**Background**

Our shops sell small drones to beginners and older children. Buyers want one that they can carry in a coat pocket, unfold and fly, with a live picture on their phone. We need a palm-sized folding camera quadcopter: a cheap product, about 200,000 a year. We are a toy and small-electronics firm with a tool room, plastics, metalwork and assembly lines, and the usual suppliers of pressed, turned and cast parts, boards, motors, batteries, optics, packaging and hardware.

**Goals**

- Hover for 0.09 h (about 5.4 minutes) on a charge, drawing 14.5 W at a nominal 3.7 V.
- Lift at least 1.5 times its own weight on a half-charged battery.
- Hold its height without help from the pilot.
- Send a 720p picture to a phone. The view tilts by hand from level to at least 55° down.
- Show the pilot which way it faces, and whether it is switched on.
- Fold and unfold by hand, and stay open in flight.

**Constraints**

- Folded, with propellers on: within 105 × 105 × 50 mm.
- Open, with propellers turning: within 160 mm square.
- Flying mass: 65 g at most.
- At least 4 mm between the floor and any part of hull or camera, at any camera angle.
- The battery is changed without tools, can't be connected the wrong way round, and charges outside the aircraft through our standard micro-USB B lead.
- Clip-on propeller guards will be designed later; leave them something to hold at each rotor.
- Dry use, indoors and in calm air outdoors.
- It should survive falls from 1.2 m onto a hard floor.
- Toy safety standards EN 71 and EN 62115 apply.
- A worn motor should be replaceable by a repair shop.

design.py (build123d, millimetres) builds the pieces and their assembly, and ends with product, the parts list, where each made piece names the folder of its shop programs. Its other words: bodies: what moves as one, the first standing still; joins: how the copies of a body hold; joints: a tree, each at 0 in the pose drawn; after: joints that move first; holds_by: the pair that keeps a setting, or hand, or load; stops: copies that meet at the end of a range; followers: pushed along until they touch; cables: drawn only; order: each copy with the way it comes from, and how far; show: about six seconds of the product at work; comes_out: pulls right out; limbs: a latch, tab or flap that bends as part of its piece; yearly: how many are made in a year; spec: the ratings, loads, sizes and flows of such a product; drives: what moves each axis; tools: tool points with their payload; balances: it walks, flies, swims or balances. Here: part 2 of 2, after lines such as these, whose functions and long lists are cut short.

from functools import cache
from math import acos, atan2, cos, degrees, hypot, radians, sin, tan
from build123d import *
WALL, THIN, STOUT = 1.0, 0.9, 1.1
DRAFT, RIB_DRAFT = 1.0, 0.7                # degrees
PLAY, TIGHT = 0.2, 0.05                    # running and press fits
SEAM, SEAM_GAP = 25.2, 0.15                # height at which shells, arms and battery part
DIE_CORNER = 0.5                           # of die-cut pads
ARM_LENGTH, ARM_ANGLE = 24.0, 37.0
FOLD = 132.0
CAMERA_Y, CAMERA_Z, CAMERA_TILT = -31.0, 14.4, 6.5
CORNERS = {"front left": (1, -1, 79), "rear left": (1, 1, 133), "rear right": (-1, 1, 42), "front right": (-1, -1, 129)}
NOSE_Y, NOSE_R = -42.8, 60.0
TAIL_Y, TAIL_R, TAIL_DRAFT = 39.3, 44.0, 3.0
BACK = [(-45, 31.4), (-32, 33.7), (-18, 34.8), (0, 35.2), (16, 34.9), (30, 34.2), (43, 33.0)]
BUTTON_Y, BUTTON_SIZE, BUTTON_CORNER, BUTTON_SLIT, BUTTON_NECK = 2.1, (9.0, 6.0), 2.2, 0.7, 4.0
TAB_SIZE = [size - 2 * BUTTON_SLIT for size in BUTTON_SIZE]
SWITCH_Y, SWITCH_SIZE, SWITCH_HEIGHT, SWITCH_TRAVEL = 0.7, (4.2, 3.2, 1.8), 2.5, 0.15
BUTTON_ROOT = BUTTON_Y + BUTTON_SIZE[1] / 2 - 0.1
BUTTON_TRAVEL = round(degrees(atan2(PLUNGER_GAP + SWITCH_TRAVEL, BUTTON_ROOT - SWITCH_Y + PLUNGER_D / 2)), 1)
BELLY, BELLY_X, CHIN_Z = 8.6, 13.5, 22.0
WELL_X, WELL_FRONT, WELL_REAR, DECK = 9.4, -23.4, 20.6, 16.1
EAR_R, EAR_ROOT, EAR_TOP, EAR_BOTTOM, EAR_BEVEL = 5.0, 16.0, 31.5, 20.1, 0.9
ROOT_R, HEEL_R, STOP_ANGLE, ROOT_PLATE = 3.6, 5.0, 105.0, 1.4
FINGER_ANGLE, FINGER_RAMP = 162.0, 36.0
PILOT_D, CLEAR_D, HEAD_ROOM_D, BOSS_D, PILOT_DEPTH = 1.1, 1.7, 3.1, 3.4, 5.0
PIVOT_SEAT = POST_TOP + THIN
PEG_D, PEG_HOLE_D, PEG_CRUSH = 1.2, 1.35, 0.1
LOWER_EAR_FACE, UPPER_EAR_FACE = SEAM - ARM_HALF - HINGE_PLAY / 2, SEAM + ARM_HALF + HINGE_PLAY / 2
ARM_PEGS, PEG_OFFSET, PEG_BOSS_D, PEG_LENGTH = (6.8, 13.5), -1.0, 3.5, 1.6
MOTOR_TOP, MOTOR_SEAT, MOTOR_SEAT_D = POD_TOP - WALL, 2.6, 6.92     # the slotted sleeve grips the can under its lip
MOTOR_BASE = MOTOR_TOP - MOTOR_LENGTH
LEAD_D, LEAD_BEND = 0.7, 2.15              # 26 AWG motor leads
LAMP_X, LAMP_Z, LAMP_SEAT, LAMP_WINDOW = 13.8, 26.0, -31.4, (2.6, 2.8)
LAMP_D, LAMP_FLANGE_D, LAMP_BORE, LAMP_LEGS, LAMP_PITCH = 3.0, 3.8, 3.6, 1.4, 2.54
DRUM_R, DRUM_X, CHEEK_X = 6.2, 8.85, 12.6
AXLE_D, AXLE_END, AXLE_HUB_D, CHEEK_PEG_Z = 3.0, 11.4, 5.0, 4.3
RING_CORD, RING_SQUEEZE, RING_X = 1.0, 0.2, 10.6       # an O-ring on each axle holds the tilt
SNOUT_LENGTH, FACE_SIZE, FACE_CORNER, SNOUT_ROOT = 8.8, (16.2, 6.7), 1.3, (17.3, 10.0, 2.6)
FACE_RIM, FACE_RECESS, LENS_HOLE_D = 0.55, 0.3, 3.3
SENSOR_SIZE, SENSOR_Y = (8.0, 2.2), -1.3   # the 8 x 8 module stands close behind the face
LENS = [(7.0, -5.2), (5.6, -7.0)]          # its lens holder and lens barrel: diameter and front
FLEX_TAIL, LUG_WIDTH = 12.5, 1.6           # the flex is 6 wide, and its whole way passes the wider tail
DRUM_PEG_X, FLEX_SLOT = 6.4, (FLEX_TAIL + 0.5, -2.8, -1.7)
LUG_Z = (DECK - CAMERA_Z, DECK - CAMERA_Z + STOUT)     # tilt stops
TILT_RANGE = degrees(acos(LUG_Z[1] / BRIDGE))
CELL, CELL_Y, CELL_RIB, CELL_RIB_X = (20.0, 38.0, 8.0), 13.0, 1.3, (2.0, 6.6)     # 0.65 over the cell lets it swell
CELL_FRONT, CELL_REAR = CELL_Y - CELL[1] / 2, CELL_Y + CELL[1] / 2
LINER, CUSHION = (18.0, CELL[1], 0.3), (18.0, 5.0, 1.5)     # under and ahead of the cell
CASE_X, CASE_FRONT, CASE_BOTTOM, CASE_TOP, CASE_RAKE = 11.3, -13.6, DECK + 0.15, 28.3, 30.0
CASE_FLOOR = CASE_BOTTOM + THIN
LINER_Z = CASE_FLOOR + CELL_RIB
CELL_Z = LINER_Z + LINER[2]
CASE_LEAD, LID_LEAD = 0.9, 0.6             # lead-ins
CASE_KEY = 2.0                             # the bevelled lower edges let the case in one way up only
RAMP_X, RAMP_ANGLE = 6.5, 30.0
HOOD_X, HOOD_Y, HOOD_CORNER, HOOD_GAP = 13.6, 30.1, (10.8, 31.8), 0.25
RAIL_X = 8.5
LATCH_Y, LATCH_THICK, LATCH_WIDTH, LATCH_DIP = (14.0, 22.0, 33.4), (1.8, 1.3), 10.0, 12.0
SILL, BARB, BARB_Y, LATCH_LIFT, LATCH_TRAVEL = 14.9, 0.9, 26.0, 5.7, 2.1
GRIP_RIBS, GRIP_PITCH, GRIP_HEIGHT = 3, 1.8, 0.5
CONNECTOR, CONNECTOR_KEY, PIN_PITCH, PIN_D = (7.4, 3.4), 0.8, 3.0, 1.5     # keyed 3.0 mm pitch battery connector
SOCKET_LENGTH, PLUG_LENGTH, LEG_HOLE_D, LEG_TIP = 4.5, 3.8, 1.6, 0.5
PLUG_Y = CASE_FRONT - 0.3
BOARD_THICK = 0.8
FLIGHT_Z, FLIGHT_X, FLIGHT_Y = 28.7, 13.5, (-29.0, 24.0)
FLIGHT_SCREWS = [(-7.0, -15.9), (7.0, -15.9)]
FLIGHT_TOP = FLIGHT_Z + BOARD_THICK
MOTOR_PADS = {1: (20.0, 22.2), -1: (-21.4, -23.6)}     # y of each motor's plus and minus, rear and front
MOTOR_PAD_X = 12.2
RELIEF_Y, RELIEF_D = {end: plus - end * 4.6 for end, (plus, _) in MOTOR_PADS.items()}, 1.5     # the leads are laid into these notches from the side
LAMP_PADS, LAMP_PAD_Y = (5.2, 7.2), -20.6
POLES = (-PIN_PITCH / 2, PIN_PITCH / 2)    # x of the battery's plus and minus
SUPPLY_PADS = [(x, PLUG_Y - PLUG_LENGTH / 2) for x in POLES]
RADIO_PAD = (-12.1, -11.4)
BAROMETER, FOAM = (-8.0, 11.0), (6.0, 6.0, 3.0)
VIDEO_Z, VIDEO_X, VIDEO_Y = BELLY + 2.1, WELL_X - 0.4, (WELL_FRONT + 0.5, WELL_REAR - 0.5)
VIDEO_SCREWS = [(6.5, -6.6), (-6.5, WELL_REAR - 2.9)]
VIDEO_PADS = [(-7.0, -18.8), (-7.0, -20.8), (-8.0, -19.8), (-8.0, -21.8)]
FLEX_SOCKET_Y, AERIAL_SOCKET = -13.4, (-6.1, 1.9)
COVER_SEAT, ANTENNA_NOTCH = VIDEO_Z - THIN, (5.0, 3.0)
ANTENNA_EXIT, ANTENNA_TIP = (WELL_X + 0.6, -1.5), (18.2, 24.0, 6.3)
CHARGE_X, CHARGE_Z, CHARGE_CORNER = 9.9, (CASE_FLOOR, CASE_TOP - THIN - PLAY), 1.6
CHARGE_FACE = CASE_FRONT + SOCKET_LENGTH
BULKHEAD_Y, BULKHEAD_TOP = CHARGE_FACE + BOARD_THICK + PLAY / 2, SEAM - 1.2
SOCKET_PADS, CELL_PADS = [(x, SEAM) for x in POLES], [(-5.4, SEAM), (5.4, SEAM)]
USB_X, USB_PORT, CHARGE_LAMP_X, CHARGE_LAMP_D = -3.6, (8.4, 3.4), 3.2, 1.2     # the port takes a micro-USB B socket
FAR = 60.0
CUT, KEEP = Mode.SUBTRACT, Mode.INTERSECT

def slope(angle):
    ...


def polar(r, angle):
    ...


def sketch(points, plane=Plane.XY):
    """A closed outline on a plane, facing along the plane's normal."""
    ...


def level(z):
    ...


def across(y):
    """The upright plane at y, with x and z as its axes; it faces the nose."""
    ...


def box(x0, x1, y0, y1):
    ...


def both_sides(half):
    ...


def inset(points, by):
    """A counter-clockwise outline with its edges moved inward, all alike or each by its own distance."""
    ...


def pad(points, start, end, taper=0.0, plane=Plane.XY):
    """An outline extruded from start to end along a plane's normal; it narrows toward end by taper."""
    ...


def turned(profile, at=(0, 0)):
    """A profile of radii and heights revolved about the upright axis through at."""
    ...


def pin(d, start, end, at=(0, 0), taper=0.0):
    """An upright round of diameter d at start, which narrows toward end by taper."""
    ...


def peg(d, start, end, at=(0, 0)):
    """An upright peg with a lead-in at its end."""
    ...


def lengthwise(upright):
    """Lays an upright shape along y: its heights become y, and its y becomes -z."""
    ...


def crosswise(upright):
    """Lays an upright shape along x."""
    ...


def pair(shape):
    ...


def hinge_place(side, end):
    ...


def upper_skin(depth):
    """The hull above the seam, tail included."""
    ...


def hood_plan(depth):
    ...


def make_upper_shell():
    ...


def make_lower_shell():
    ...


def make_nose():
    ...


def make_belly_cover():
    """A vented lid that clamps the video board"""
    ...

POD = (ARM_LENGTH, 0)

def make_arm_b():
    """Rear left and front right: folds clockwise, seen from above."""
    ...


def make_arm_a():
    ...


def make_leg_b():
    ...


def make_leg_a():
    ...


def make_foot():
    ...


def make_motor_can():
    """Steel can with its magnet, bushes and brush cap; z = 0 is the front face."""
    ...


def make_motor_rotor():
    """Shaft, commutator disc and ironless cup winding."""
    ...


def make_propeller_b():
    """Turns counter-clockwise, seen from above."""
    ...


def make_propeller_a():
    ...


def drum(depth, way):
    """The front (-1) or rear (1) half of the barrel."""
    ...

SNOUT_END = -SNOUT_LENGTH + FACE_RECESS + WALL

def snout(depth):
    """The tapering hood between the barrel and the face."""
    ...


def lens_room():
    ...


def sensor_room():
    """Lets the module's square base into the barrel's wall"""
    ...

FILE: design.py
def make_camera_front():
    size, thick = SENSOR_SIZE
    with BuildPart() as inside:
        # peg bosses, and ribs that seat the module
        add(pair(lengthwise(pin(PEG_BOSS_D + 0.2, SNOUT_END + 1.7, 0, (DRUM_PEG_X, 0), DRAFT))))
        add(pair(pad(box(size / 2 + PLAY / 2, size / 2 + STOUT + 0.3, -DRUM_R, DRUM_R), -SNOUT_END, 0, RIB_DRAFT, Plane.XZ)))
        add(pair(pad(box(size / 2 - 0.7, size / 2 + 0.5, -DRUM_R, DRUM_R), -SNOUT_END, -SENSOR_Y + thick, RIB_DRAFT, Plane.XZ)))
        add(drum(THIN / 2, -1).fuse(snout(THIN / 2)), mode=KEEP)
    with BuildPart() as p:
        add([drum(0, -1), snout(0)])
        add([drum(STOUT, -1), snout(STOUT), sensor_room()], mode=CUT)
        add(inside.part)
        add(lens_room(), mode=CUT)
        add(pair(crosswise(turned([(0, DRUM_X - STOUT), (AXLE_HUB_D / 2, DRUM_X - STOUT), (AXLE_HUB_D / 2, DRUM_X), (AXLE_D / 2, DRUM_X), (AXLE_D / 2, AXLE_END - 0.3), (AXLE_D / 2 - 0.3, AXLE_END), (0, AXLE_END)]))))
        add(pair(lengthwise(pin(PEG_HOLE_D, 0, -2.8, (DRUM_PEG_X, 0), DRAFT))), mode=CUT)
    return p.part


def flex_slot():
    return pad(box(-FLEX_SLOT[0] / 2, FLEX_SLOT[0] / 2, *FLEX_SLOT[1:]), -2, -DRUM_R - 1, plane=Plane.XZ)


def hub_notches():
    r = (AXLE_HUB_D + PLAY) / 2
    return pad([(0, -r), (r / 2, -r + 0.1), (r, -r / 2.5), (r, r / 2.5), (r / 2, r - 0.1), (0, r)], -DRUM_X - 0.3, DRUM_X + 0.3, plane=Plane.YZ)


def make_camera_back():
    with BuildPart() as p:
        add(drum(0, 1))
        add(pair(pad(box(FLEX_SLOT[0] / 2 + 0.3, FLEX_SLOT[0] / 2 + 0.3 + LUG_WIDTH, *LUG_Z), -4, -DRUM_R - 1.6, plane=Plane.XZ)))
        add(drum(STOUT, 1), mode=CUT)
        add([hub_notches(), flex_slot()], mode=CUT)
        # pegs, and a post that backs the module
        add(pair(lengthwise(pin(PEG_BOSS_D - 0.85, DRUM_R - THIN / 2, 0, (DRUM_PEG_X, 0), DRAFT))))
        add(pair(lengthwise(peg(PEG_D, 0, -2.5, (DRUM_PEG_X, 0)))))
        add(lengthwise(pin(1.8, DRUM_R - THIN / 2 - 0.3, SENSOR_Y + 0.15, (0, -1), DRAFT)))
    return p.part


def make_camera_face():
    w, h = FACE_SIZE
    with BuildPart() as p:
        with BuildSketch(across(SNOUT_END)):
            RectangleRounded(w, h, FACE_CORNER)
        extrude(amount=WALL + FACE_RECESS, taper=2)
        with BuildSketch(across(-SNOUT_LENGTH)):
            RectangleRounded(w - 2 * FACE_RIM, h - 2 * FACE_RIM, FACE_CORNER - FACE_RIM + 0.1)
        extrude(amount=-FACE_RECESS, mode=CUT)
        # two spigots in the snout's mouth
        x = w / 2 - STOUT - 0.05
        add(pair(pad(box(x - STOUT, x, -1.6, 1.6), -SNOUT_END, -SNOUT_END - 1.5, DRAFT, Plane.XZ)))
        add(lengthwise(pin(LENS_HOLE_D, -SNOUT_LENGTH, SNOUT_END, taper=5)), mode=CUT)
    return p.part


def make_camera_module():
    (size, thick), (holder, step), (barrel, front) = SENSOR_SIZE, *LENS
    with BuildPart() as p:
        add(pad(box(-size / 2, size / 2, -size / 2, size / 2), -SENSOR_Y, -SENSOR_Y + thick, plane=Plane.XZ))
        add(lengthwise(turned([(0, SENSOR_Y - thick), (holder / 2, SENSOR_Y - thick), (holder / 2, step), (barrel / 2, step), (barrel / 2, front),
                               (1.0, front), (0.7, front + 0.4), (0, front + 0.3)])))
    return p.part


def make_friction_ring():
    with BuildPart() as p:
        Torus((AXLE_D + RING_CORD) / 2, RING_CORD / 2)
    return p.part


# ---------------------------------------------------------------- battery

def case_plan(depth, rear=FAR):
    return inset(both_sides([(CASE_X - CASE_LEAD, CASE_FRONT), (CASE_X, CASE_FRONT + CASE_LEAD), (CASE_X, rear)]), depth)


def tray_skin(depth):
    lead_in = [(CASE_FRONT + CASE_LEAD + 5, CASE_BOTTOM - 5), (FAR, CASE_BOTTOM - 5), (FAR, FAR), (CASE_FRONT + CASE_LEAD - 10, CASE_BOTTOM + 10)]
    keyed = both_sides([(CASE_X - CASE_KEY - 5, CASE_BOTTOM - 5), (CASE_X - CASE_KEY + 15, CASE_BOTTOM + 15)])
    with BuildPart() as p:
        add(pad(case_plan(depth), SEAM, CASE_BOTTOM + depth, RIB_DRAFT))
        add(pad(inset(lead_in, depth), -FAR, FAR, plane=Plane.YZ), mode=KEEP)
        add(pad(inset(keyed, depth), -FAR, FAR, plane=Plane.XZ), mode=KEEP)
        add(pin(2 * (TAIL_R - depth / cos(radians(CASE_RAKE))), SEAM, BELLY, (0, TAIL_Y - TAIL_R), CASE_RAKE), mode=KEEP)
    return p.part


def connector_section():
    """Seen along the pins; the upper corners are cut off as a key."""
    w, h = CONNECTOR[0] / 2, CONNECTOR[1] / 2
    return both_sides([(w, -h), (w, h - CONNECTOR_KEY), (w - CONNECTOR_KEY, h)])


def socket_notch():
    return Pos(0, CASE_FRONT, SEAM) * pad(inset(connector_section(), -0.1), 1, -STOUT - 0.5, plane=Plane.XZ)


def latch_top(y):
    """The height of the tongue's upper face behind its knee."""
    return CASE_BOTTOM + LATCH_THICK[1] - (y - LATCH_Y[1]) * slope(LATCH_DIP)


def latch_window():
    half = LATCH_WIDTH / 2 + WALL
    return pad(box(-half - 0.2, half + 0.2, LATCH_Y[0] - 0.2, LATCH_Y[2] + WALL + 0.3), CASE_BOTTOM + 3.5, SILL - 2, 3)


def latch():
    """A tapered tongue that dips behind the deck, with a barb for the hull's sill and a ribbed pad for the finger."""
    (root, knee, tip), (stout, thick) = LATCH_Y, LATCH_THICK
    under = lambda y, proud=0.0: (y, latch_top(y) - thick - proud)
    ribs = [tip - k * GRIP_PITCH for k in reversed(range(GRIP_RIBS))]
    side = [(root - 0.5, CASE_BOTTOM), (knee, CASE_BOTTOM), (knee + 0.7, SILL + 0.4), (BARB_Y - 0.5, SILL - BARB), (BARB_Y, SILL - BARB), under(BARB_Y),
            *(p for y in ribs for p in (under(y - 1.1), under(y - 0.9, GRIP_HEIGHT), under(y - 0.2, GRIP_HEIGHT), under(y))),
            (tip, latch_top(tip)), (knee, latch_top(knee)), (root + 1.2, CASE_BOTTOM + stout), (root, LINER_Z - 0.1), (root - 0.5, LINER_Z - 0.1)]
    return pad(side, -LATCH_WIDTH / 2, LATCH_WIDTH / 2, plane=Plane.YZ)


def charge_openings():
    """The charging port and the window of its lamp; the hull covers both while the battery is in."""
    (w, h), y = USB_PORT, CHARGE_FACE + 0.3
    return [pad(box(USB_X - w / 2, USB_X + w / 2, y - h, y), CASE_FLOOR + 0.3, CASE_BOTTOM, DRAFT),
            pin(CHARGE_LAMP_D, CASE_FLOOR + 0.3, CASE_BOTTOM, (CHARGE_LAMP_X, CHARGE_FACE - 1), DRAFT)]


def make_battery_tray():
    start = CASE_FLOOR - 0.2
    with BuildPart() as inside:
        # ribs that carry the liner and brace the latch's root, the cell's front wall and the charge board's guides
        for x, end in zip(CELL_RIB_X, (LATCH_Y[0] - 0.5, CELL_REAR)):
            add(pair(pad(box(x, x + STOUT, BULKHEAD_Y + 0.5, end), start, LINER_Z, DRAFT)))
        add(pad(box(-CELL_RIB_X[1] - 0.5, CELL_RIB_X[1] + 0.5, LATCH_Y[0] - 1.5, LATCH_Y[0]), start, LINER_Z, DRAFT))
        add(pad(box(-FAR, FAR, BULKHEAD_Y - 0.05, BULKHEAD_Y + STOUT), start, BULKHEAD_TOP, RIB_DRAFT))
        add(pair(pad(box(CHARGE_X - 0.8, FAR, CHARGE_FACE - STOUT - 0.05, CHARGE_FACE - 0.05), start, BULKHEAD_TOP, RIB_DRAFT)))
        add(tray_skin(THIN / 2), mode=KEEP)
    with BuildPart() as p:
        add(tray_skin(0))
        add([tray_skin(THIN), socket_notch(), latch_window(), *charge_openings()], mode=CUT)
        add([inside.part, latch()])
    return p.part


def lid_skin(depth):
    """A shallow lid whose rear end rises to the hood that forms the tail."""
    lead_in = [(CASE_FRONT - 10, CASE_TOP - LID_LEAD - 10 * slope(RAMP_ANGLE)), (FAR, 0), (FAR, CASE_TOP - LID_LEAD + (FAR - CASE_FRONT) * slope(RAMP_ANGLE))]
    with BuildPart() as p:
        add(upper_skin(depth))
        add(pad(hood_plan(depth), SEAM, 40, DRAFT), mode=KEEP)
        add(pad(case_plan(depth, HOOD_Y + 3), SEAM, CASE_TOP - min(depth, THIN), DRAFT))
        add(pad(inset(lead_in, depth), -FAR, FAR, plane=Plane.YZ), mode=KEEP)
    return p.part


def cell_backstop():
    """Hangs from the hood behind the cell; its tip stops the latch short of the liner."""
    y, inner, tip = CELL_REAR + 0.1, CASE_X - THIN - 0.1, LATCH_WIDTH / 2 - 0.5
    low = latch_top(y + 0.15) + LATCH_TRAVEL
    outline = both_sides([(tip, low), (tip + 0.1, CELL_Z), (inner - 1.8, CELL_Z + 0.3), (inner - 0.05, SEAM - 1), (inner + 0.1, 36)])
    return pad(box(-FAR, FAR, y, y + 1.25), 36, low - 1, 0.55) & pad(outline, -FAR, FAR, plane=Plane.XZ)


def make_battery_lid():
    with BuildPart() as inside:
        # the side walls run on through the hood, so that the rim meets the tray's all round
        add(pair(pad(box(CASE_X - STOUT, CASE_X, HOOD_Y + 0.5, FAR), SEAM, 36, -DRAFT)))
        add(cell_backstop())
        add(lid_skin(THIN / 2).fuse(pad(box(-FAR, FAR, 0, FAR), 0, SEAM)), mode=KEEP)
    with BuildPart() as p:
        add(lid_skin(0))
        add([lid_skin(STOUT), socket_notch()], mode=CUT)
        add(inside.part)
        # rails that run under the flight board, and tongues that locate the lid
        add(pair(pad([(CASE_FRONT + 1.5, CASE_TOP - 0.2), (FLIGHT_Y[1], CASE_TOP - 0.2), (FLIGHT_Y[1], FLIGHT_Z - PLAY), (CASE_FRONT + 4, FLIGHT_Z - PLAY)], RAIL_X, RAIL_X + WALL, plane=Plane.YZ)))
        x, y, end = CASE_X - THIN - 0.1, CASE_FRONT + THIN + 0.1, CHARGE_FACE - 0.3
        add(pair(pad([(x - 4, y), (x - 0.4, y), (x, y + 0.4), (x, end), (x - STOUT, end), (x - STOUT, y + STOUT), (x - 4, y + STOUT)], SEAM, SEAM - 1, DRAFT)))
        add(pair(pad([(x - 4, y - 0.4), (x - 0.2, y - 0.4), (x + 0.4, y + 0.2), (x + 0.4, end), (x - STOUT, end), (x - STOUT, y + STOUT), (x - 4, y + STOUT)], SEAM, CASE_TOP - 0.7)))
    return p.part


def die_cut(width, length, thickness):
    with BuildPart() as p:
        with BuildSketch():
            RectangleRounded(width, length, DIE_CORNER)
        extrude(amount=thickness)
    return p.part


def make_cell_liner():
    """Shuts the latch's window off from the pouch"""
    return die_cut(*LINER)


def make_cell_cushion():
    """Takes the cell's weight in a crash"""
    return die_cut(*CUSHION)


def make_cell():
    with BuildPart() as p:
        Box(*CELL, align=(Align.CENTER, Align.CENTER, Align.MIN))
        fillet(p.edges().filter_by(Axis.Y), 1.5)
    return p.part


def make_battery_socket():
    """Its legs pass through the charge board."""
    r = PIN_D / 2
    with BuildPart() as p:
        add(pad(connector_section(), 0, -SOCKET_LENGTH, plane=Plane.XZ))
        for x in POLES:
            add(lengthwise(turned([(0, 0), (r + 0.45, 0), (r, 0.6), (r, SOCKET_LENGTH - 0.5), (0, SOCKET_LENGTH - 0.5)], (x, 0))), mode=CUT)
            add(lengthwise(peg(PIN_D - TIGHT, SOCKET_LENGTH, SOCKET_LENGTH + BOARD_THICK + LEG_TIP, (x, 0))))
    return p.part


def make_battery_plug():
    """An angled header that hangs under the flight board."""
    (w, h), top = CONNECTOR, FLIGHT_Z - SEAM
    with BuildPart() as p:
        add(pad(box(-w / 2, w / 2, -PLUG_LENGTH, 0), -h / 2, top))
        for x in POLES:
            add(lengthwise(peg(PIN_D - TIGHT, 0, CASE_FRONT - PLUG_Y + SOCKET_LENGTH - 1, (x, 0))))
            add(peg(PIN_D - TIGHT, top, top + BOARD_THICK + LEG_TIP, (x, -PLUG_LENGTH / 2)))
    return p.part


# ---------------------------------------------------------------- electrics and screws

def board(outline, corner, screws=(), legs=(), notches=(), notch_width=0.0):
    """notches: where the round end of each lies; they open to the nearer side."""
    with BuildPart() as p:
        with BuildSketch() as s:
            add(sketch(outline))
            fillet(s.vertices(), corner)
            for holes, d in ((screws, CLEAR_D), (legs, LEG_HOLE_D)):
                for at in holes:
                    with Locations(at):
                        Circle(d / 2, mode=CUT)
            for x, y in notches:
                with Locations((1.5 * x, y)):
                    SlotCenterToCenter(abs(x), notch_width, mode=CUT)
        extrude(amount=BOARD_THICK)
    return p.part


def make_flight_board():
    reliefs = [(side * MOTOR_PAD_X, RELIEF_Y[end]) for side, end, _ in CORNERS.values()]
    return board(box(-FLIGHT_X, FLIGHT_X, *FLIGHT_Y), 1.0, FLIGHT_SCREWS, SUPPLY_PADS, reliefs, RELIEF_D)


def make_video_board():
    return board(box(-VIDEO_X, VIDEO_X, *VIDEO_Y), 1.0, VIDEO_SCREWS, notches=[(VIDEO_X - 0.1, ANTENNA_EXIT[1])], notch_width=1.8)


def make_charge_board():
    low, high = CHARGE_Z
    return board(both_sides([(CHARGE_X - CHARGE_CORNER, low), (CHARGE_X, low + CHARGE_CORNER), (CHARGE_X, high)]), 0.5, legs=SOCKET_PADS)


def make_barometer_foam():
    return die_cut(*FOAM)


def make_switch():
    with BuildPart() as p:
        Box(*SWITCH_SIZE, align=(Align.CENTER, Align.CENTER, Align.MIN))
        add(pin(2.3, 1.0, SWITCH_HEIGHT), mode=CUT)
    return p.part


def make_switch_stem():
    with BuildPart() as p:
        add(pin(2.25, 1.0 + SWITCH_TRAVEL, SWITCH_HEIGHT))
    return p.part


def make_headlight():
    """3 mm lamp with cropped legs; z = 0 is the flange's front."""
    with BuildPart() as p:
        add(turned([(0, -1), (LAMP_FLANGE_D / 2, -1), (LAMP_FLANGE_D / 2, 0), (LAMP_D / 2, 0), (LAMP_D / 2, 4.2), (0, 4.2)]))
        fillet(p.edges().sort_by(Axis.Z)[-1], 1.4)
        add(pair(pad(box(LAMP_PITCH / 2 - 0.25, LAMP_PITCH / 2 + 0.25, -0.25, 0.25), -1, -1 - LAMP_LEGS)))
    return p.part


def make_screw():
    """Pan head screw for plastics, 1.4 x 5, cross recess."""
    with BuildPart() as p:
        add(turned([(0, -5), (0.15, -5), (0.7, -3.9), (0.7, 0), (1.35, 0), (1.35, 1.15), (0, 1.15)]))
        fillet(p.edges().sort_by(Axis.Z)[-1], 0.5)
        with BuildSketch(level(1.15)):
            Rectangle(1.5, 0.35)
            Rectangle(0.35, 1.5)
        extrude(amount=-0.6, mode=CUT)
    return p.part


def pod_place(side, end):
    return hinge_place(side, end) * Pos(*POD)


def rotor_place(side, end, angle):
    return Pos(pod_place(side, end).position) * Rot(0, 0, angle)


CAMERA_PLACE = Pos(0, CAMERA_Y, CAMERA_Z) * Rot(CAMERA_TILT, 0, 0)
A_CORNERS = [c for c in CORNERS.values() if c[0] != c[1]]      # front left, rear right: clockwise from above
B_CORNERS = [c for c in CORNERS.values() if c[0] == c[1]]      # rear left, front right

if __name__ == "__main__":
    arm_a, arm_b, leg_a, leg_b = make_arm_a(), make_arm_b(), make_leg_a(), make_leg_b()
    propeller_a, propeller_b, foot = make_propeller_a(), make_propeller_b(), make_foot()
    can, rotor, screw, headlight, ring = make_motor_can(), make_motor_rotor(), make_screw(), make_headlight(), make_friction_ring()
    assembly = Compound(children=[
        Pos() * make_lower_shell(),  # Lower shell-1
        Pos() * make_upper_shell(),  # Upper shell-1
        Pos() * make_nose(),  # Nose insert-1
        Pos() * make_belly_cover(),  # Belly cover-1
        *[hinge_place(x, y) * arm_a for x, y, _ in A_CORNERS],  # Arm A
        *[hinge_place(x, y) * arm_b for x, y, _ in B_CORNERS],  # Arm B
        *[hinge_place(x, y) * leg_a for x, y, _ in A_CORNERS],  # Leg A
        *[hinge_place(x, y) * leg_b for x, y, _ in B_CORNERS],  # Leg B
        *[pod_place(x, y) * foot for x, y, _ in CORNERS.values()],  # Foot
        *[pod_place(x, y) * Pos(Z=MOTOR_TOP) * can for x, y, _ in CORNERS.values()],  # Motor can
        *[pod_place(x, y) * Pos(Z=MOTOR_TOP) * rotor for x, y, _ in CORNERS.values()],  # Motor rotor
        *[rotor_place(*c) * propeller_a for c in A_CORNERS],  # Propeller A
        *[rotor_place(*c) * propeller_b for c in B_CORNERS],  # Propeller B
        CAMERA_PLACE * make_camera_front(),  # Camera front-1
        CAMERA_PLACE * make_camera_back(),  # Camera back-1
        CAMERA_PLACE * make_camera_face(),  # Camera face-1
        CAMERA_PLACE * make_camera_module(),  # Camera module-1
        *[CAMERA_PLACE * Pos(X=side * RING_X) * Rot(0, 90, 0) * ring for side in (1, -1)],  # Friction ring
        Pos() * make_battery_tray(),  # Battery tray-1
        Pos() * make_battery_lid(),  # Battery lid-1
        Pos(0, CELL_Y, LINER_Z) * make_cell_liner(),  # Cell liner-1
        Pos(0, CELL_Y, CELL_Z) * make_cell(),  # Battery cell-1
        Pos(0, BULKHEAD_Y + STOUT + CUSHION[2], BULKHEAD_TOP - CUSHION[1] / 2) * Rot(90, 0, 0) * make_cell_cushion(),  # Cell cushion-1
        Pos(Y=CHARGE_FACE + BOARD_THICK) * Rot(90, 0, 0) * make_charge_board(),  # Charge board-1
        Pos(0, CASE_FRONT, SEAM) * make_battery_socket(),  # Battery socket-1
        Pos(0, PLUG_Y, SEAM) * make_battery_plug(),  # Battery plug-1
        Pos(Z=FLIGHT_Z) * make_flight_board(),  # Flight board-1
        Pos(0, SWITCH_Y, FLIGHT_TOP) * make_switch(),  # Power switch-1
        Pos(0, SWITCH_Y, FLIGHT_TOP) * make_switch_stem(),  # Power switch stem-1
        Pos(Z=VIDEO_Z) * make_video_board(),  # Video board-1
        Pos(*BAROMETER, FLIGHT_TOP) * make_barometer_foam(),  # Barometer foam-1
        *[Pos(side * LAMP_X, LAMP_SEAT, LAMP_Z) * Rot(90, 0, 0) * headlight for side in (1, -1)],  # Headlight
        *[hinge_place(x, y) * Pos(Z=PIVOT_SEAT) * screw for x, y, _ in CORNERS.values()],  # Pivot screw
        *[Pos(*at, FLIGHT_TOP) * screw for at in FLIGHT_SCREWS],  # Board screw
        *[Pos(*at, COVER_SEAT) * Rot(180, 0, 0) * screw for at in VIDEO_SCREWS],  # Cover screw
    ])


# ---------------------------------------------------------------- how it moves and goes together

UP, DOWN, AHEAD, ASTERN = [0, 0, 1], [0, 0, -1], [0, -1, 0], [0, 1, 0]
LOOP_Z = 19.0                              # bottom of the motor leads' slack


def spot(place, *point):
    return [round(v, 3) for v in (place * Pos(*point)).position]


def heading(place, *way):
    return [round(v, 4) for v in (place * Pos(*way)).position - place.position]


def corner_copies(name):
    """The names of one corner's copies."""
    side, end, _ = corner = CORNERS[name]
    hand, among = ("A", A_CORNERS) if side != end else ("B", B_CORNERS)
    k, n = among.index(corner) + 1, list(CORNERS).index(name) + 1
    return {"arm": f"Arm {hand}-{k}", "leg": f"Leg {hand}-{k}", "propeller": f"Propeller {hand}-{k}",
            "foot": f"Foot-{n}", "can": f"Motor can-{n}", "rotor": f"Motor rotor-{n}", "screw": f"Pivot screw-{n}"}


def corner_spot(name, u, v, z):
    side, end, _ = CORNERS[name]
    return spot(hinge_place(side, end), u, side * end * v, z)


def corner_heading(name, u, v, z):
    side, end, _ = CORNERS[name]
    return heading(hinge_place(side, end), u, side * end * v, z)


def detent_limb(name):
    side, end, _ = CORNERS[name]
    x, y, z = corner_spot(name, *polar(ROOT_R + 1.0, FINGER_ANGLE), EAR_BOTTOM + WALL + 0.1)
    axis = corner_heading(name, *polar(side * end, FINGER_ANGLE + 90), 0)
    return {"name": f"{name} detent", "of": "Lower shell-1", "box": [[x - 1.45, y - 1.75, z], [x + 1.45, y + 1.75, UPPER_EAR_FACE]], "at": [x, y, z], "axis": axis, "range": [0, 4.5]}


def motor_lead(name, pole):
    """Down from the brush cap, up the duct, along the beam and round the post. Under the lower shell's rim it lies in the groove between finger and ear.
    In the hull it hangs in a loop, from which the fold draws 5 mm; then it rises through its notch in the flight board and turns down into its pad."""
    side, end, _ = CORNERS[name]
    beside, rise, inward = (LEAD_D + 0.04) * (0.5 - pole), ARM_LENGTH - 4.4, (-1, 0, 0)
    high, low = SEAM + 0.8 + beside, SEAM - 0.85 + beside
    on_arm = [((rise + 2 * LEAD_BEND, beside, MOTOR_BASE), DOWN), ((rise + LEAD_BEND, beside, MOTOR_BASE - LEAD_BEND), inward), ((rise, beside, MOTOR_BASE), UP),
              ((rise, beside, high - 2.9), UP), ((rise - 3.9, 1.3, high), inward), ((ARM_PEGS[0] - 1, 1.3, low), inward)]
    on_body = [((1.5, 1.65, low), (-0.9, 0.5, 0)), ((-0.6, 2.17, low), inward), ((-4.7, 3.55, low - 0.1), inward)]
    through = [[body, corner_spot(name, *p), corner_heading(name, *d)] for body, points in ((f"{name} arm", on_arm), ("body", on_body)) for p, d in points]
    x, hole, pad_y = side * MOTOR_PAD_X, RELIEF_Y[end] + end * beside, MOTOR_PADS[end][pole]
    loop, arch = LOOP_Z + beside, FLIGHT_TOP + LEAD_BEND + 0.7 * pole
    through += [["body", [x + side * (1.6 + 0.2 * pole), hole + end * (8.4 + pole), loop + 3.2], [-0.3 * side, -0.3 * end, -1]], ["body", [x + side * 1.1, hole + end * 3.6, loop], [0, -end, 0]],
                ["body", [x + side * 1.1, hole, loop + 3.4], UP], ["body", [x + side * 0.35, hole, FLIGHT_TOP], [-0.25 * side, 0, 1]],
                ["body", [x - side * 0.5 * pole, (hole + pad_y) / 2, arch], [0, end, 0]], ["body", [x, pad_y, FLIGHT_TOP], DOWN]]
    return {"d": LEAD_D, "finish": (("red", "blue") if side != end else ("white", "black"))[pole] + " plastic", "through": through}


def lamp_lead(side, pole):
    """Up beside the flight board, and from above into its pad."""
    leg, end, pad_x = side * (LAMP_X + LAMP_PITCH * (pole - 0.5)), LAMP_SEAT + 1 + LAMP_LEGS, side * LAMP_PADS[pole]
    y = end + 3 + 0.6 * pole
    return {"d": 0.4, "finish": ("red plastic", "black plastic")[pole], "through": [
        ["body", [leg, end, LAMP_Z], ASTERN], ["body", [side * (FLIGHT_X + 0.8 + 0.5 * pole), y, FLIGHT_Z], UP], ["body", [side * (FLIGHT_X - 2), y, FLIGHT_TOP + 1.6], [-side, 0, 0]],
        ["body", [pad_x + side * 0.3, LAMP_PAD_Y - 1.8, FLIGHT_TOP + 1.8], [-0.3 * side, 1, 0]], ["body", [pad_x, LAMP_PAD_Y, FLIGHT_TOP], DOWN]]}


def cell_lead(pole):
    """18 AWG, over the cell's front wall into the charge board."""
    x, z = CELL_PADS[pole]
    return {"d": 1.8, "finish": ("red plastic", "black plastic")[pole], "through": [["battery", [x, y, z], AHEAD] for y in (CELL_FRONT, CHARGE_FACE + BOARD_THICK)]}


def video_lead(k):
    """One core of the lead between the boards, which keeps beside the camera's flex; its JST SH plug at the flight board isn't drawn"""
    x, (pad_x, pad_y), front = k - 1.5, VIDEO_PADS[k], FLIGHT_Y[0]
    lane, z = pad_x - 0.4, SEAM + 0.9 - 0.6 * (k % 2)
    return {"d": 0.5, "finish": ("red", "black", "yellow", "white")[k] + " plastic", "through": [
        ["body", [x, front + 0.5, FLIGHT_TOP + 1.2], AHEAD], ["body", [x - 1.2, front - 4 - 0.5 * k, FLIGHT_Z], [-0.7, 0, -1]], ["body", [lane, front, z], ASTERN],
        ["body", [pad_x, pad_y, DECK + 4], DOWN], ["body", [pad_x, pad_y, VIDEO_Z + BOARD_THICK], DOWN]]}


VIDEO_TOP, FLEX_Z = VIDEO_Z + BOARD_THICK, sum(FLEX_SLOT[1:]) / 2
# The flex wraps up the barrel's back, and its arch takes what the tilt pays out. Drawn down, it hangs 19 mm out of the belly, where it is plugged in.
# It is a flat ribbon, given by its thickness
CAMERA_FLEX = {"d": 0.15, "finish": "amber plastic", "through": [
    *[["camera", spot(CAMERA_PLACE, 0, y, z), heading(CAMERA_PLACE, 0, *way)] for y, z, way in ((SENSOR_Y, FLEX_Z, (1, 0)), (DRUM_R - 0.8, FLEX_Z, (1, 0)), (DRUM_R + 0.15, FLEX_Z + 0.9, (0.2, 1)))],
    ["body", [0, CAMERA_Y + DRUM_R + 0.3, DECK + 1], UP], ["body", [0, WELL_FRONT - 3.4, SEAM - 2.7], UP], ["body", [0, WELL_FRONT - 1, SEAM - 0.3], ASTERN],
    ["body", [0, WELL_FRONT + 1.4, SEAM - 2.7], DOWN], ["body", [0, WELL_FRONT + 1.2, DECK - 2], DOWN], ["body", [0, FLEX_SOCKET_Y - 6.9, VIDEO_TOP + 0.8], ASTERN],
    ["body", [0, FLEX_SOCKET_Y - 4.4, VIDEO_TOP + 0.8], ASTERN]]}
EXIT_X, EXIT_Y = ANTENNA_EXIT
# The antennas end in the air. The video one is a coaxial lead, whose plug on the Wi-Fi module isn't drawn
VIDEO_ANTENNA = {"d": 0.5, "finish": "white plastic", "through": [
    ["body", [*AERIAL_SOCKET, VIDEO_TOP + 2.6], AHEAD], ["body", [EXIT_X - 5, EXIT_Y - 1, VIDEO_TOP + 2.8], [1, 0.2, 0]], ["body", [EXIT_X - 1.4, EXIT_Y, VIDEO_Z], DOWN],
    ["body", [EXIT_X - 1.2, EXIT_Y + 0.2, BELLY], [0.2, 0.2, -1]], ["body", [EXIT_X + 2, EXIT_Y + 4, ANTENNA_TIP[2] + 0.5], [0.4, 1, 0]], ["body", list(ANTENNA_TIP), [0.2, 1, 0]]]}

RADIO_ANTENNA = {"d": 0.5, "finish": "grey plastic", "through": [
    ["body", [*RADIO_PAD, FLIGHT_TOP], [0, 0, 1]], ["body", [RADIO_PAD[0] + 1, RADIO_PAD[1] - 3, FLIGHT_TOP + 2.4], [0.3, -1, 0]],
    ["body", [RADIO_PAD[0] + 3, LAMP_PAD_Y - 5, FLIGHT_TOP + 2.7], [0.1, -1, 0]], ["body", [RADIO_PAD[0] + 4, NOSE_Y + 5, FLIGHT_TOP + 1.2], [0.3, -1, 0]]]}

COPIES = {name: corner_copies(name) for name in CORNERS}
FACING = heading(CAMERA_PLACE, 0, -1, 0)
BLACK, MOTOR = "#39424b plastic", "coreless brushed DC motor 720, 7 x 20 mm, 1 mm shaft, 3.7 V 8 W, 50000 rpm"
SCREW = {"bought": "TAPPING 1.4x5", "finish": "nickel"}
SWITCH = "tactile switch PTS810, 4.2 x 3.2 x 2.5 mm, 1.6 N, surface mount"
TAB_X, TAB_Y = (size / 2 + 0.02 for size in TAB_SIZE)
STOWED = {f"{name} rotor": 1800 + side * end * (30 - angle) % 180 for name, (side, end, angle) in CORNERS.items()}


def moulded(folder, material="ABS", finish=BLACK):
    return {"folder": folder, "material": material, "finish": finish}


def put(copies, way, travel):
    return {"put": copies if isinstance(copies, list) else [copies], "from": way, "travel": travel}


product = {
    "name": "Mini folding camera quadcopter, toy drone",
    "yearly": 200000,
    "pieces": {
        "Lower shell": moulded("lower_shell"),
        "Upper shell": moulded("upper_shell"),
        "Nose insert": moulded("nose_insert"),
        "Belly cover": moulded("belly_cover"),
        "Arm A": moulded("arm_a"),
        "Arm B": moulded("arm_b"),
        "Leg A": moulded("leg_a"),
        "Leg B": moulded("leg_b"),
        "Foot": moulded("foot", "TPE"),
        "Propeller A": moulded("propeller_a", "PP", "#4a535b plastic"),
        "Propeller B": moulded("propeller_b", "PP", "#4a535b plastic"),
        "Camera front": moulded("camera_front"),
        "Camera back": moulded("camera_back"),
        "Camera face": moulded("camera_face"),
        "Battery tray": moulded("battery_tray"),
        "Battery lid": moulded("battery_lid"),
        "Flight board": {"folder": "flight_board", "material": "FR4", "finish": "green"},
        "Video board": {"folder": "video_board", "material": "FR4", "finish": "green"},
        "Charge board": {"folder": "charge_board", "material": "FR4", "finish": "green"},
        "Cell liner": {"folder": "cell_liner", "material": "PC", "finish": "black plastic"},
        "Cell cushion": {"folder": "cell_cushion", "material": "foam", "finish": "black foam"},
        "Barometer foam": {"folder": "barometer_foam", "material": "foam", "finish": "black foam"},
        "Motor can": {"bought": MOTOR, "material": "steel", "finish": "nickel", "grams": 2.8},
        "Motor rotor": {"bought": MOTOR, "material": "steel", "finish": "steel", "grams": 0.5},
        "Camera module": {"bought": "camera module OV2640, 2 megapixels, 720p, 8 x 8 mm, with lens and 24-way flex 42 mm long", "material": "plastic", "finish": "#10141f plastic", "grams": 0.5},
        "Friction ring": {"bought": "ORING 3x1", "material": "NBR rubber", "finish": "black rubber"},
        # The thermistor trips the cell's own protection board. Both lie under the pouch's tape and aren't drawn
        "Battery cell": {"bought": "lithium polymer battery 802038, 3.7 V 0.45 Ah 25C (50C in bursts), with protection board (trips at 22 A) and thermistor", "material": "aluminium", "finish": "aluminium", "grams": 11},
        "Battery socket": {"bought": "battery socket for boards, keyed, 2 poles, 3.0 mm pitch, for 1.5 mm pins, 15 A, 30 A peak", "material": "PA6", "finish": "white plastic", "grams": 0.3},
        "Battery plug": {"bought": "angled battery pin header for boards, 2 poles, 3.0 mm pitch, 1.5 mm pins, 15 A, 30 A peak", "material": "PA6", "finish": "white plastic", "grams": 0.4},
        "Power switch": {"bought": SWITCH, "material": "plastic", "finish": "steel", "grams": 0.04},
        "Power switch stem": {"bought": SWITCH, "material": "plastic", "finish": "black plastic", "grams": 0.01},
        "Headlight": {"bought": "white LED lamp 3 mm, 3 V 20 mA", "material": "plastic", "finish": "clear", "grams": 0.1},
        "Pivot screw": SCREW,
        "Board screw": SCREW,
        "Cover screw": SCREW,
    },
    "bodies": {
        "body": ["Lower shell-1"],
        **{f"{name} arm": [c["arm"], c["leg"], c["foot"], c["can"]] for name, c in COPIES.items()},
        **{f"{name} propeller": [c["rotor"], c["propeller"]] for name, c in COPIES.items()},
        "camera": ["Camera front-1", "Camera back-1", "Camera face-1", "Camera module-1", "Friction ring-1", "Friction ring-2"],
        "battery": ["Battery tray-1", "Battery lid-1", "Battery cell-1", "Cell liner-1", "Cell cushion-1", "Charge board-1", "Battery socket-1"],
        "switch stem": ["Power switch stem-1"],
    },
    "joins": [
        # The leg's loop snaps over the sleeve's barb, its pegs are pressed into the beam, and the ears shut in both roots. It prises off for a new motor.
        *[[c[a], c[b], how] for c in COPIES.values() for a, b, how in (("can", "arm", "press"), ("leg", "arm", "snap"), ("foot", "leg", "snap"), ("propeller", "rotor", "press"))],
        # The upper shell's lip also traps the nose by its tongues.
        ["Nose insert-1", "Lower shell-1", "press"],
        ["Headlight-1", "Nose insert-1", "glue"],
        ["Headlight-2", "Nose insert-1", "glue"],
        ["Camera back-1", "Camera front-1", "glue"],
        ["Camera face-1", "Camera front-1", "glue"],
        ["Camera module-1", "Camera front-1", "glue"],
        ["Battery lid-1", "Battery tray-1", "glue"],     # cemented all round the rim
        ["Cell liner-1", "Battery tray-1", "glue"],     # self-adhesive on both faces
        ["Battery cell-1", "Cell liner-1", "glue"],
        ["Cell cushion-1", "Battery tray-1", "glue"],
        ["Battery socket-1", "Charge board-1", "solder"],
        ["Battery plug-1", "Flight board-1", "solder"],
        ["Barometer foam-1", "Flight board-1", "glue"],     # self-adhesive round its edge, and dented by the sensor under it
        ["Power switch-1", "Flight board-1", "solder"],
    ],
    "joints": [
        *[{"name": f"{name} fold", "type": "hinge", "on": "body", "moves": f"{name} arm", "at": corner_spot(name, 0, 0, SEAM), "axis": [0, 0, -side * end],
           "range": [0, FOLD], "holds_by": [COPIES[name]["arm"], f"{name} detent"]} for name, (side, end, _) in CORNERS.items()],
        *[{"name": f"{name} rotor", "type": "hinge", "on": f"{name} arm", "moves": f"{name} propeller", "at": corner_spot(name, *POD, MOTOR_TOP), "axis": [0, 0, side * end]}
          for name, (side, end, _) in CORNERS.items()],
        {"name": "camera tilt", "type": "hinge", "on": "body", "moves": "camera", "at": [0, CAMERA_Y, CAMERA_Z], "axis": [1, 0, 0],
         "range": [-CAMERA_TILT, round(TILT_RANGE - CAMERA_TILT, 1)], "holds_by": ["Friction ring-1", "Lower shell-1"]},
        {"name": "battery slide", "type": "slide", "on": "body", "moves": "battery", "at": [0, CELL_Y, SEAM], "axis": ASTERN, "range": [0, 55],
         "comes_out": True, "after": {"battery latch": LATCH_LIFT}, "holds_by": ["battery latch", "Lower shell-1"]},
        {"name": "power switch", "type": "slide", "on": "body", "moves": "switch stem", "at": [0, SWITCH_Y, FLIGHT_TOP + SWITCH_HEIGHT], "axis": DOWN, "range": [0, SWITCH_TRAVEL]},
    ],
    "limbs": [
        *[detent_limb(name) for name in CORNERS],
        {"name": "battery latch", "of": "Battery tray-1", "box": [[-LATCH_WIDTH / 2 - 0.3, LATCH_Y[0] + 0.1, SILL - 2], [LATCH_WIDTH / 2 + 0.3, LATCH_Y[2] + 0.3, LINER_Z]],
         "at": [0, LATCH_Y[0] + 0.1, CASE_BOTTOM + LATCH_THICK[0] / 2], "axis": [1, 0, 0], "range": [0, LATCH_LIFT]},
        {"name": "power button", "of": "Upper shell-1", "box": [[-TAB_X, BUTTON_Y - TAB_Y, FLIGHT_TOP + SWITCH_HEIGHT], [TAB_X, BUTTON_Y + TAB_Y, BACK[3][1] + 0.5]],
         "at": [0, BUTTON_ROOT, BACK[3][1] - WALL / 2], "axis": [1, 0, 0], "range": [0, BUTTON_TRAVEL]},
    ],
    "followers": [
        *[{"joint": f"{name} detent", "between": [f"{name} detent", c["arm"]], "toward": -1} for name, c in COPIES.items()],
        {"joint": "power switch", "between": ["Power switch stem-1", "power button"], "toward": -1},
    ],
    "stops": [
        *[{"joint": f"{name} fold", "at": 0, "between": [c["leg"], "Lower shell-1"]} for name, c in COPIES.items()],
        *[{"joint": f"{name} fold", "at": FOLD, "between": [c["arm"], "Upper shell-1"]} for name, c in COPIES.items()],
        {"joint": "camera tilt", "at": -CAMERA_TILT, "between": ["Camera back-1", "Lower shell-1"]},
        {"joint": "camera tilt", "at": round(TILT_RANGE - CAMERA_TILT, 1), "between": ["Camera back-1", "Nose insert-1"]},
        {"joint": "battery slide", "at": 0, "between": ["Battery tray-1", "Lower shell-1"]},
    ],
    # Direct drive: 50,000 rpm unloaded, 3.3 mN m and 4.9 A stalled. Hover takes 0.7 mN m. Full throttle takes 1.2 mN m from a half-charged
    # cell, which sags to 3.3 V, and lifts about 1.7 times the weight.
    "drives": [{"joint": f"{name} rotor", "by": [c["can"], c["rotor"]], "rated": 0.001, "peak": 0.0033, "speed": 300000, "brake": False} for name, c in COPIES.items()],
    "tools": [{"on": "Camera module-1", "at": spot(CAMERA_PLACE, 0, LENS[-1][1], 0), "payload_kg": 0}],
    "balances": True,
    # Rails: VBAT, 3.7 V from the cell through two 18 AWG leads, charge board, socket and plug; 3.5 A in hover, 9 A at full throttle on a full cell.
    #   Four stalled motors would draw 16 A through the supply's 0.06 ohm (19.6 A without it). The controller reads the current at the shunt
    #   by U6, holds it to 10 A by the duty, and cuts the motors when one takes more than its duty explains for 0.3 s (a blocked propeller).
    #   3.0 V, 40 mA from U2 of the flight board: controller, inertial sensor, barometer, receiver.
    #   3.8 V 450 mA from the boost converter U7 of the flight board, down to 2.5 V at the cell. Of this, U2 of the video board makes 3.3 V
    #   for the Wi-Fi module, and U3 and U4 make 2.8 V and 1.2 V (40 mA each) for the camera.
    #   Charging: 5 V at the battery's micro-USB socket; U1 of the charge board gives 0.26 A up to 4.2 V, and its lamp shows it.
    # Motors: Q1 to Q4 (5 A each, 20 A in pulses; a stall on a full cell is 4.9 A) switch the minus leads, D1 to D4 take the flyback; a pair of leads to each motor.
    # Headlights: Q5, a pair of leads each. Blue lamps, power button and sensors sit on the flight board.
    # Video board: four leads (3.8 V through the 1 A fuse F1, ground, enable, serial commands) from J3; the camera's flex goes to its J2.
    # Stop: on the handset's command or the power button the controller drops all gates; pulling the battery is the hard disconnect.
    "cables": [
        *[motor_lead(name, pole) for name in CORNERS for pole in (0, 1)],
        *[lamp_lead(side, pole) for side in (1, -1) for pole in (0, 1)],
        cell_lead(0), cell_lead(1),
        *[video_lead(k) for k in range(4)],
        CAMERA_FLEX, VIDEO_ANTENNA, RADIO_ANTENNA,
    ],
    # The flex is plugged in under the belly, and its slack is drawn up from above as the video board goes in. Once the flight board is screwed down,
    # motor and lamp leads are laid round its edge and soldered from above. Neither has a step
    "order": [
        {"put": ["Lower shell-1"]},
        {"group": "camera", "steps": [{"put": ["Camera front-1"]}, put("Camera module-1", [-v for v in FACING], 12), put("Camera back-1", [-v for v in FACING], 12), put("Camera face-1", FACING, 8),
                                      put("Friction ring-1", [1, 0, 0], 5), put("Friction ring-2", [-1, 0, 0], 5)]},
        put("@camera", AHEAD, 20),
        {"group": "nose", "steps": [{"put": ["Nose insert-1"]}, put(["Headlight-1", "Headlight-2"], ASTERN, 12)]},
        put("@nose", AHEAD, 20),
        put("Video board-1", DOWN, 12),
        put("Belly cover-1", DOWN, 10),
        put(["Cover screw-1", "Cover screw-2"], DOWN, 10),
        *[step for name, c in COPIES.items() for step in (
            {"group": name, "steps": [{"put": [c["arm"]]}, put([c["can"], c["rotor"]], DOWN, 25), put(c["leg"], DOWN, 15), put(c["foot"], DOWN, 6)]}, put(f"@{name}", UP, 30))],
        {"group": "flight board", "steps": [{"put": ["Flight board-1"]}, put(["Power switch-1", "Power switch stem-1"], UP, 6), put("Battery plug-1", DOWN, 6)]},
        put("@flight board", UP, 12),
        put(["Board screw-1", "Board screw-2"], UP, 10),
        put("Barometer foam-1", UP, 8),
        put("Upper shell-1", UP, 20),
        put([c["screw"] for c in COPIES.values()], UP, 12),
        put([c["propeller"] for c in COPIES.values()], UP, 10),
        {"group": "charge board", "steps": [{"put": ["Charge board-1"]}, put("Battery socket-1", AHEAD, 6)]},
        {"group": "battery", "steps": [{"put": ["Battery tray-1"]}, put("Cell liner-1", UP, 10), put("Cell cushion-1", UP, 10), put("@charge board", UP, 12),
                                       put("Battery cell-1", UP, 15), put("Battery lid-1", UP, 12)]},
        put("@battery", ASTERN, 56),
    ],
    "show": [
        {"move": {"power button": BUTTON_TRAVEL}, "seconds": 0.3},
        {"light": True, "seconds": 0.2},
        {"move": {"power button": 0}, "seconds": 0.2},
        {"move": {**{joint: turn / 2 for joint, turn in STOWED.items()}, "camera tilt": 55}, "seconds": 1.5, "steady": True},
        {"move": {**STOWED, "camera tilt": 0}, "seconds": 1.5, "steady": True},
        {"move": {**{f"{name} fold": FOLD for name in CORNERS}, **{joint: turn + FOLD for joint, turn in STOWED.items()}}, "seconds": 1.5},
        {"move": {**{f"{name} fold": 0 for name in CORNERS}, **STOWED}, "seconds": 1.5},
    ],
    "spec": {"grams": 57, "volts": 3.7, "watts": 14.5, "run_hours": 0.09, "use": "toy"},
}
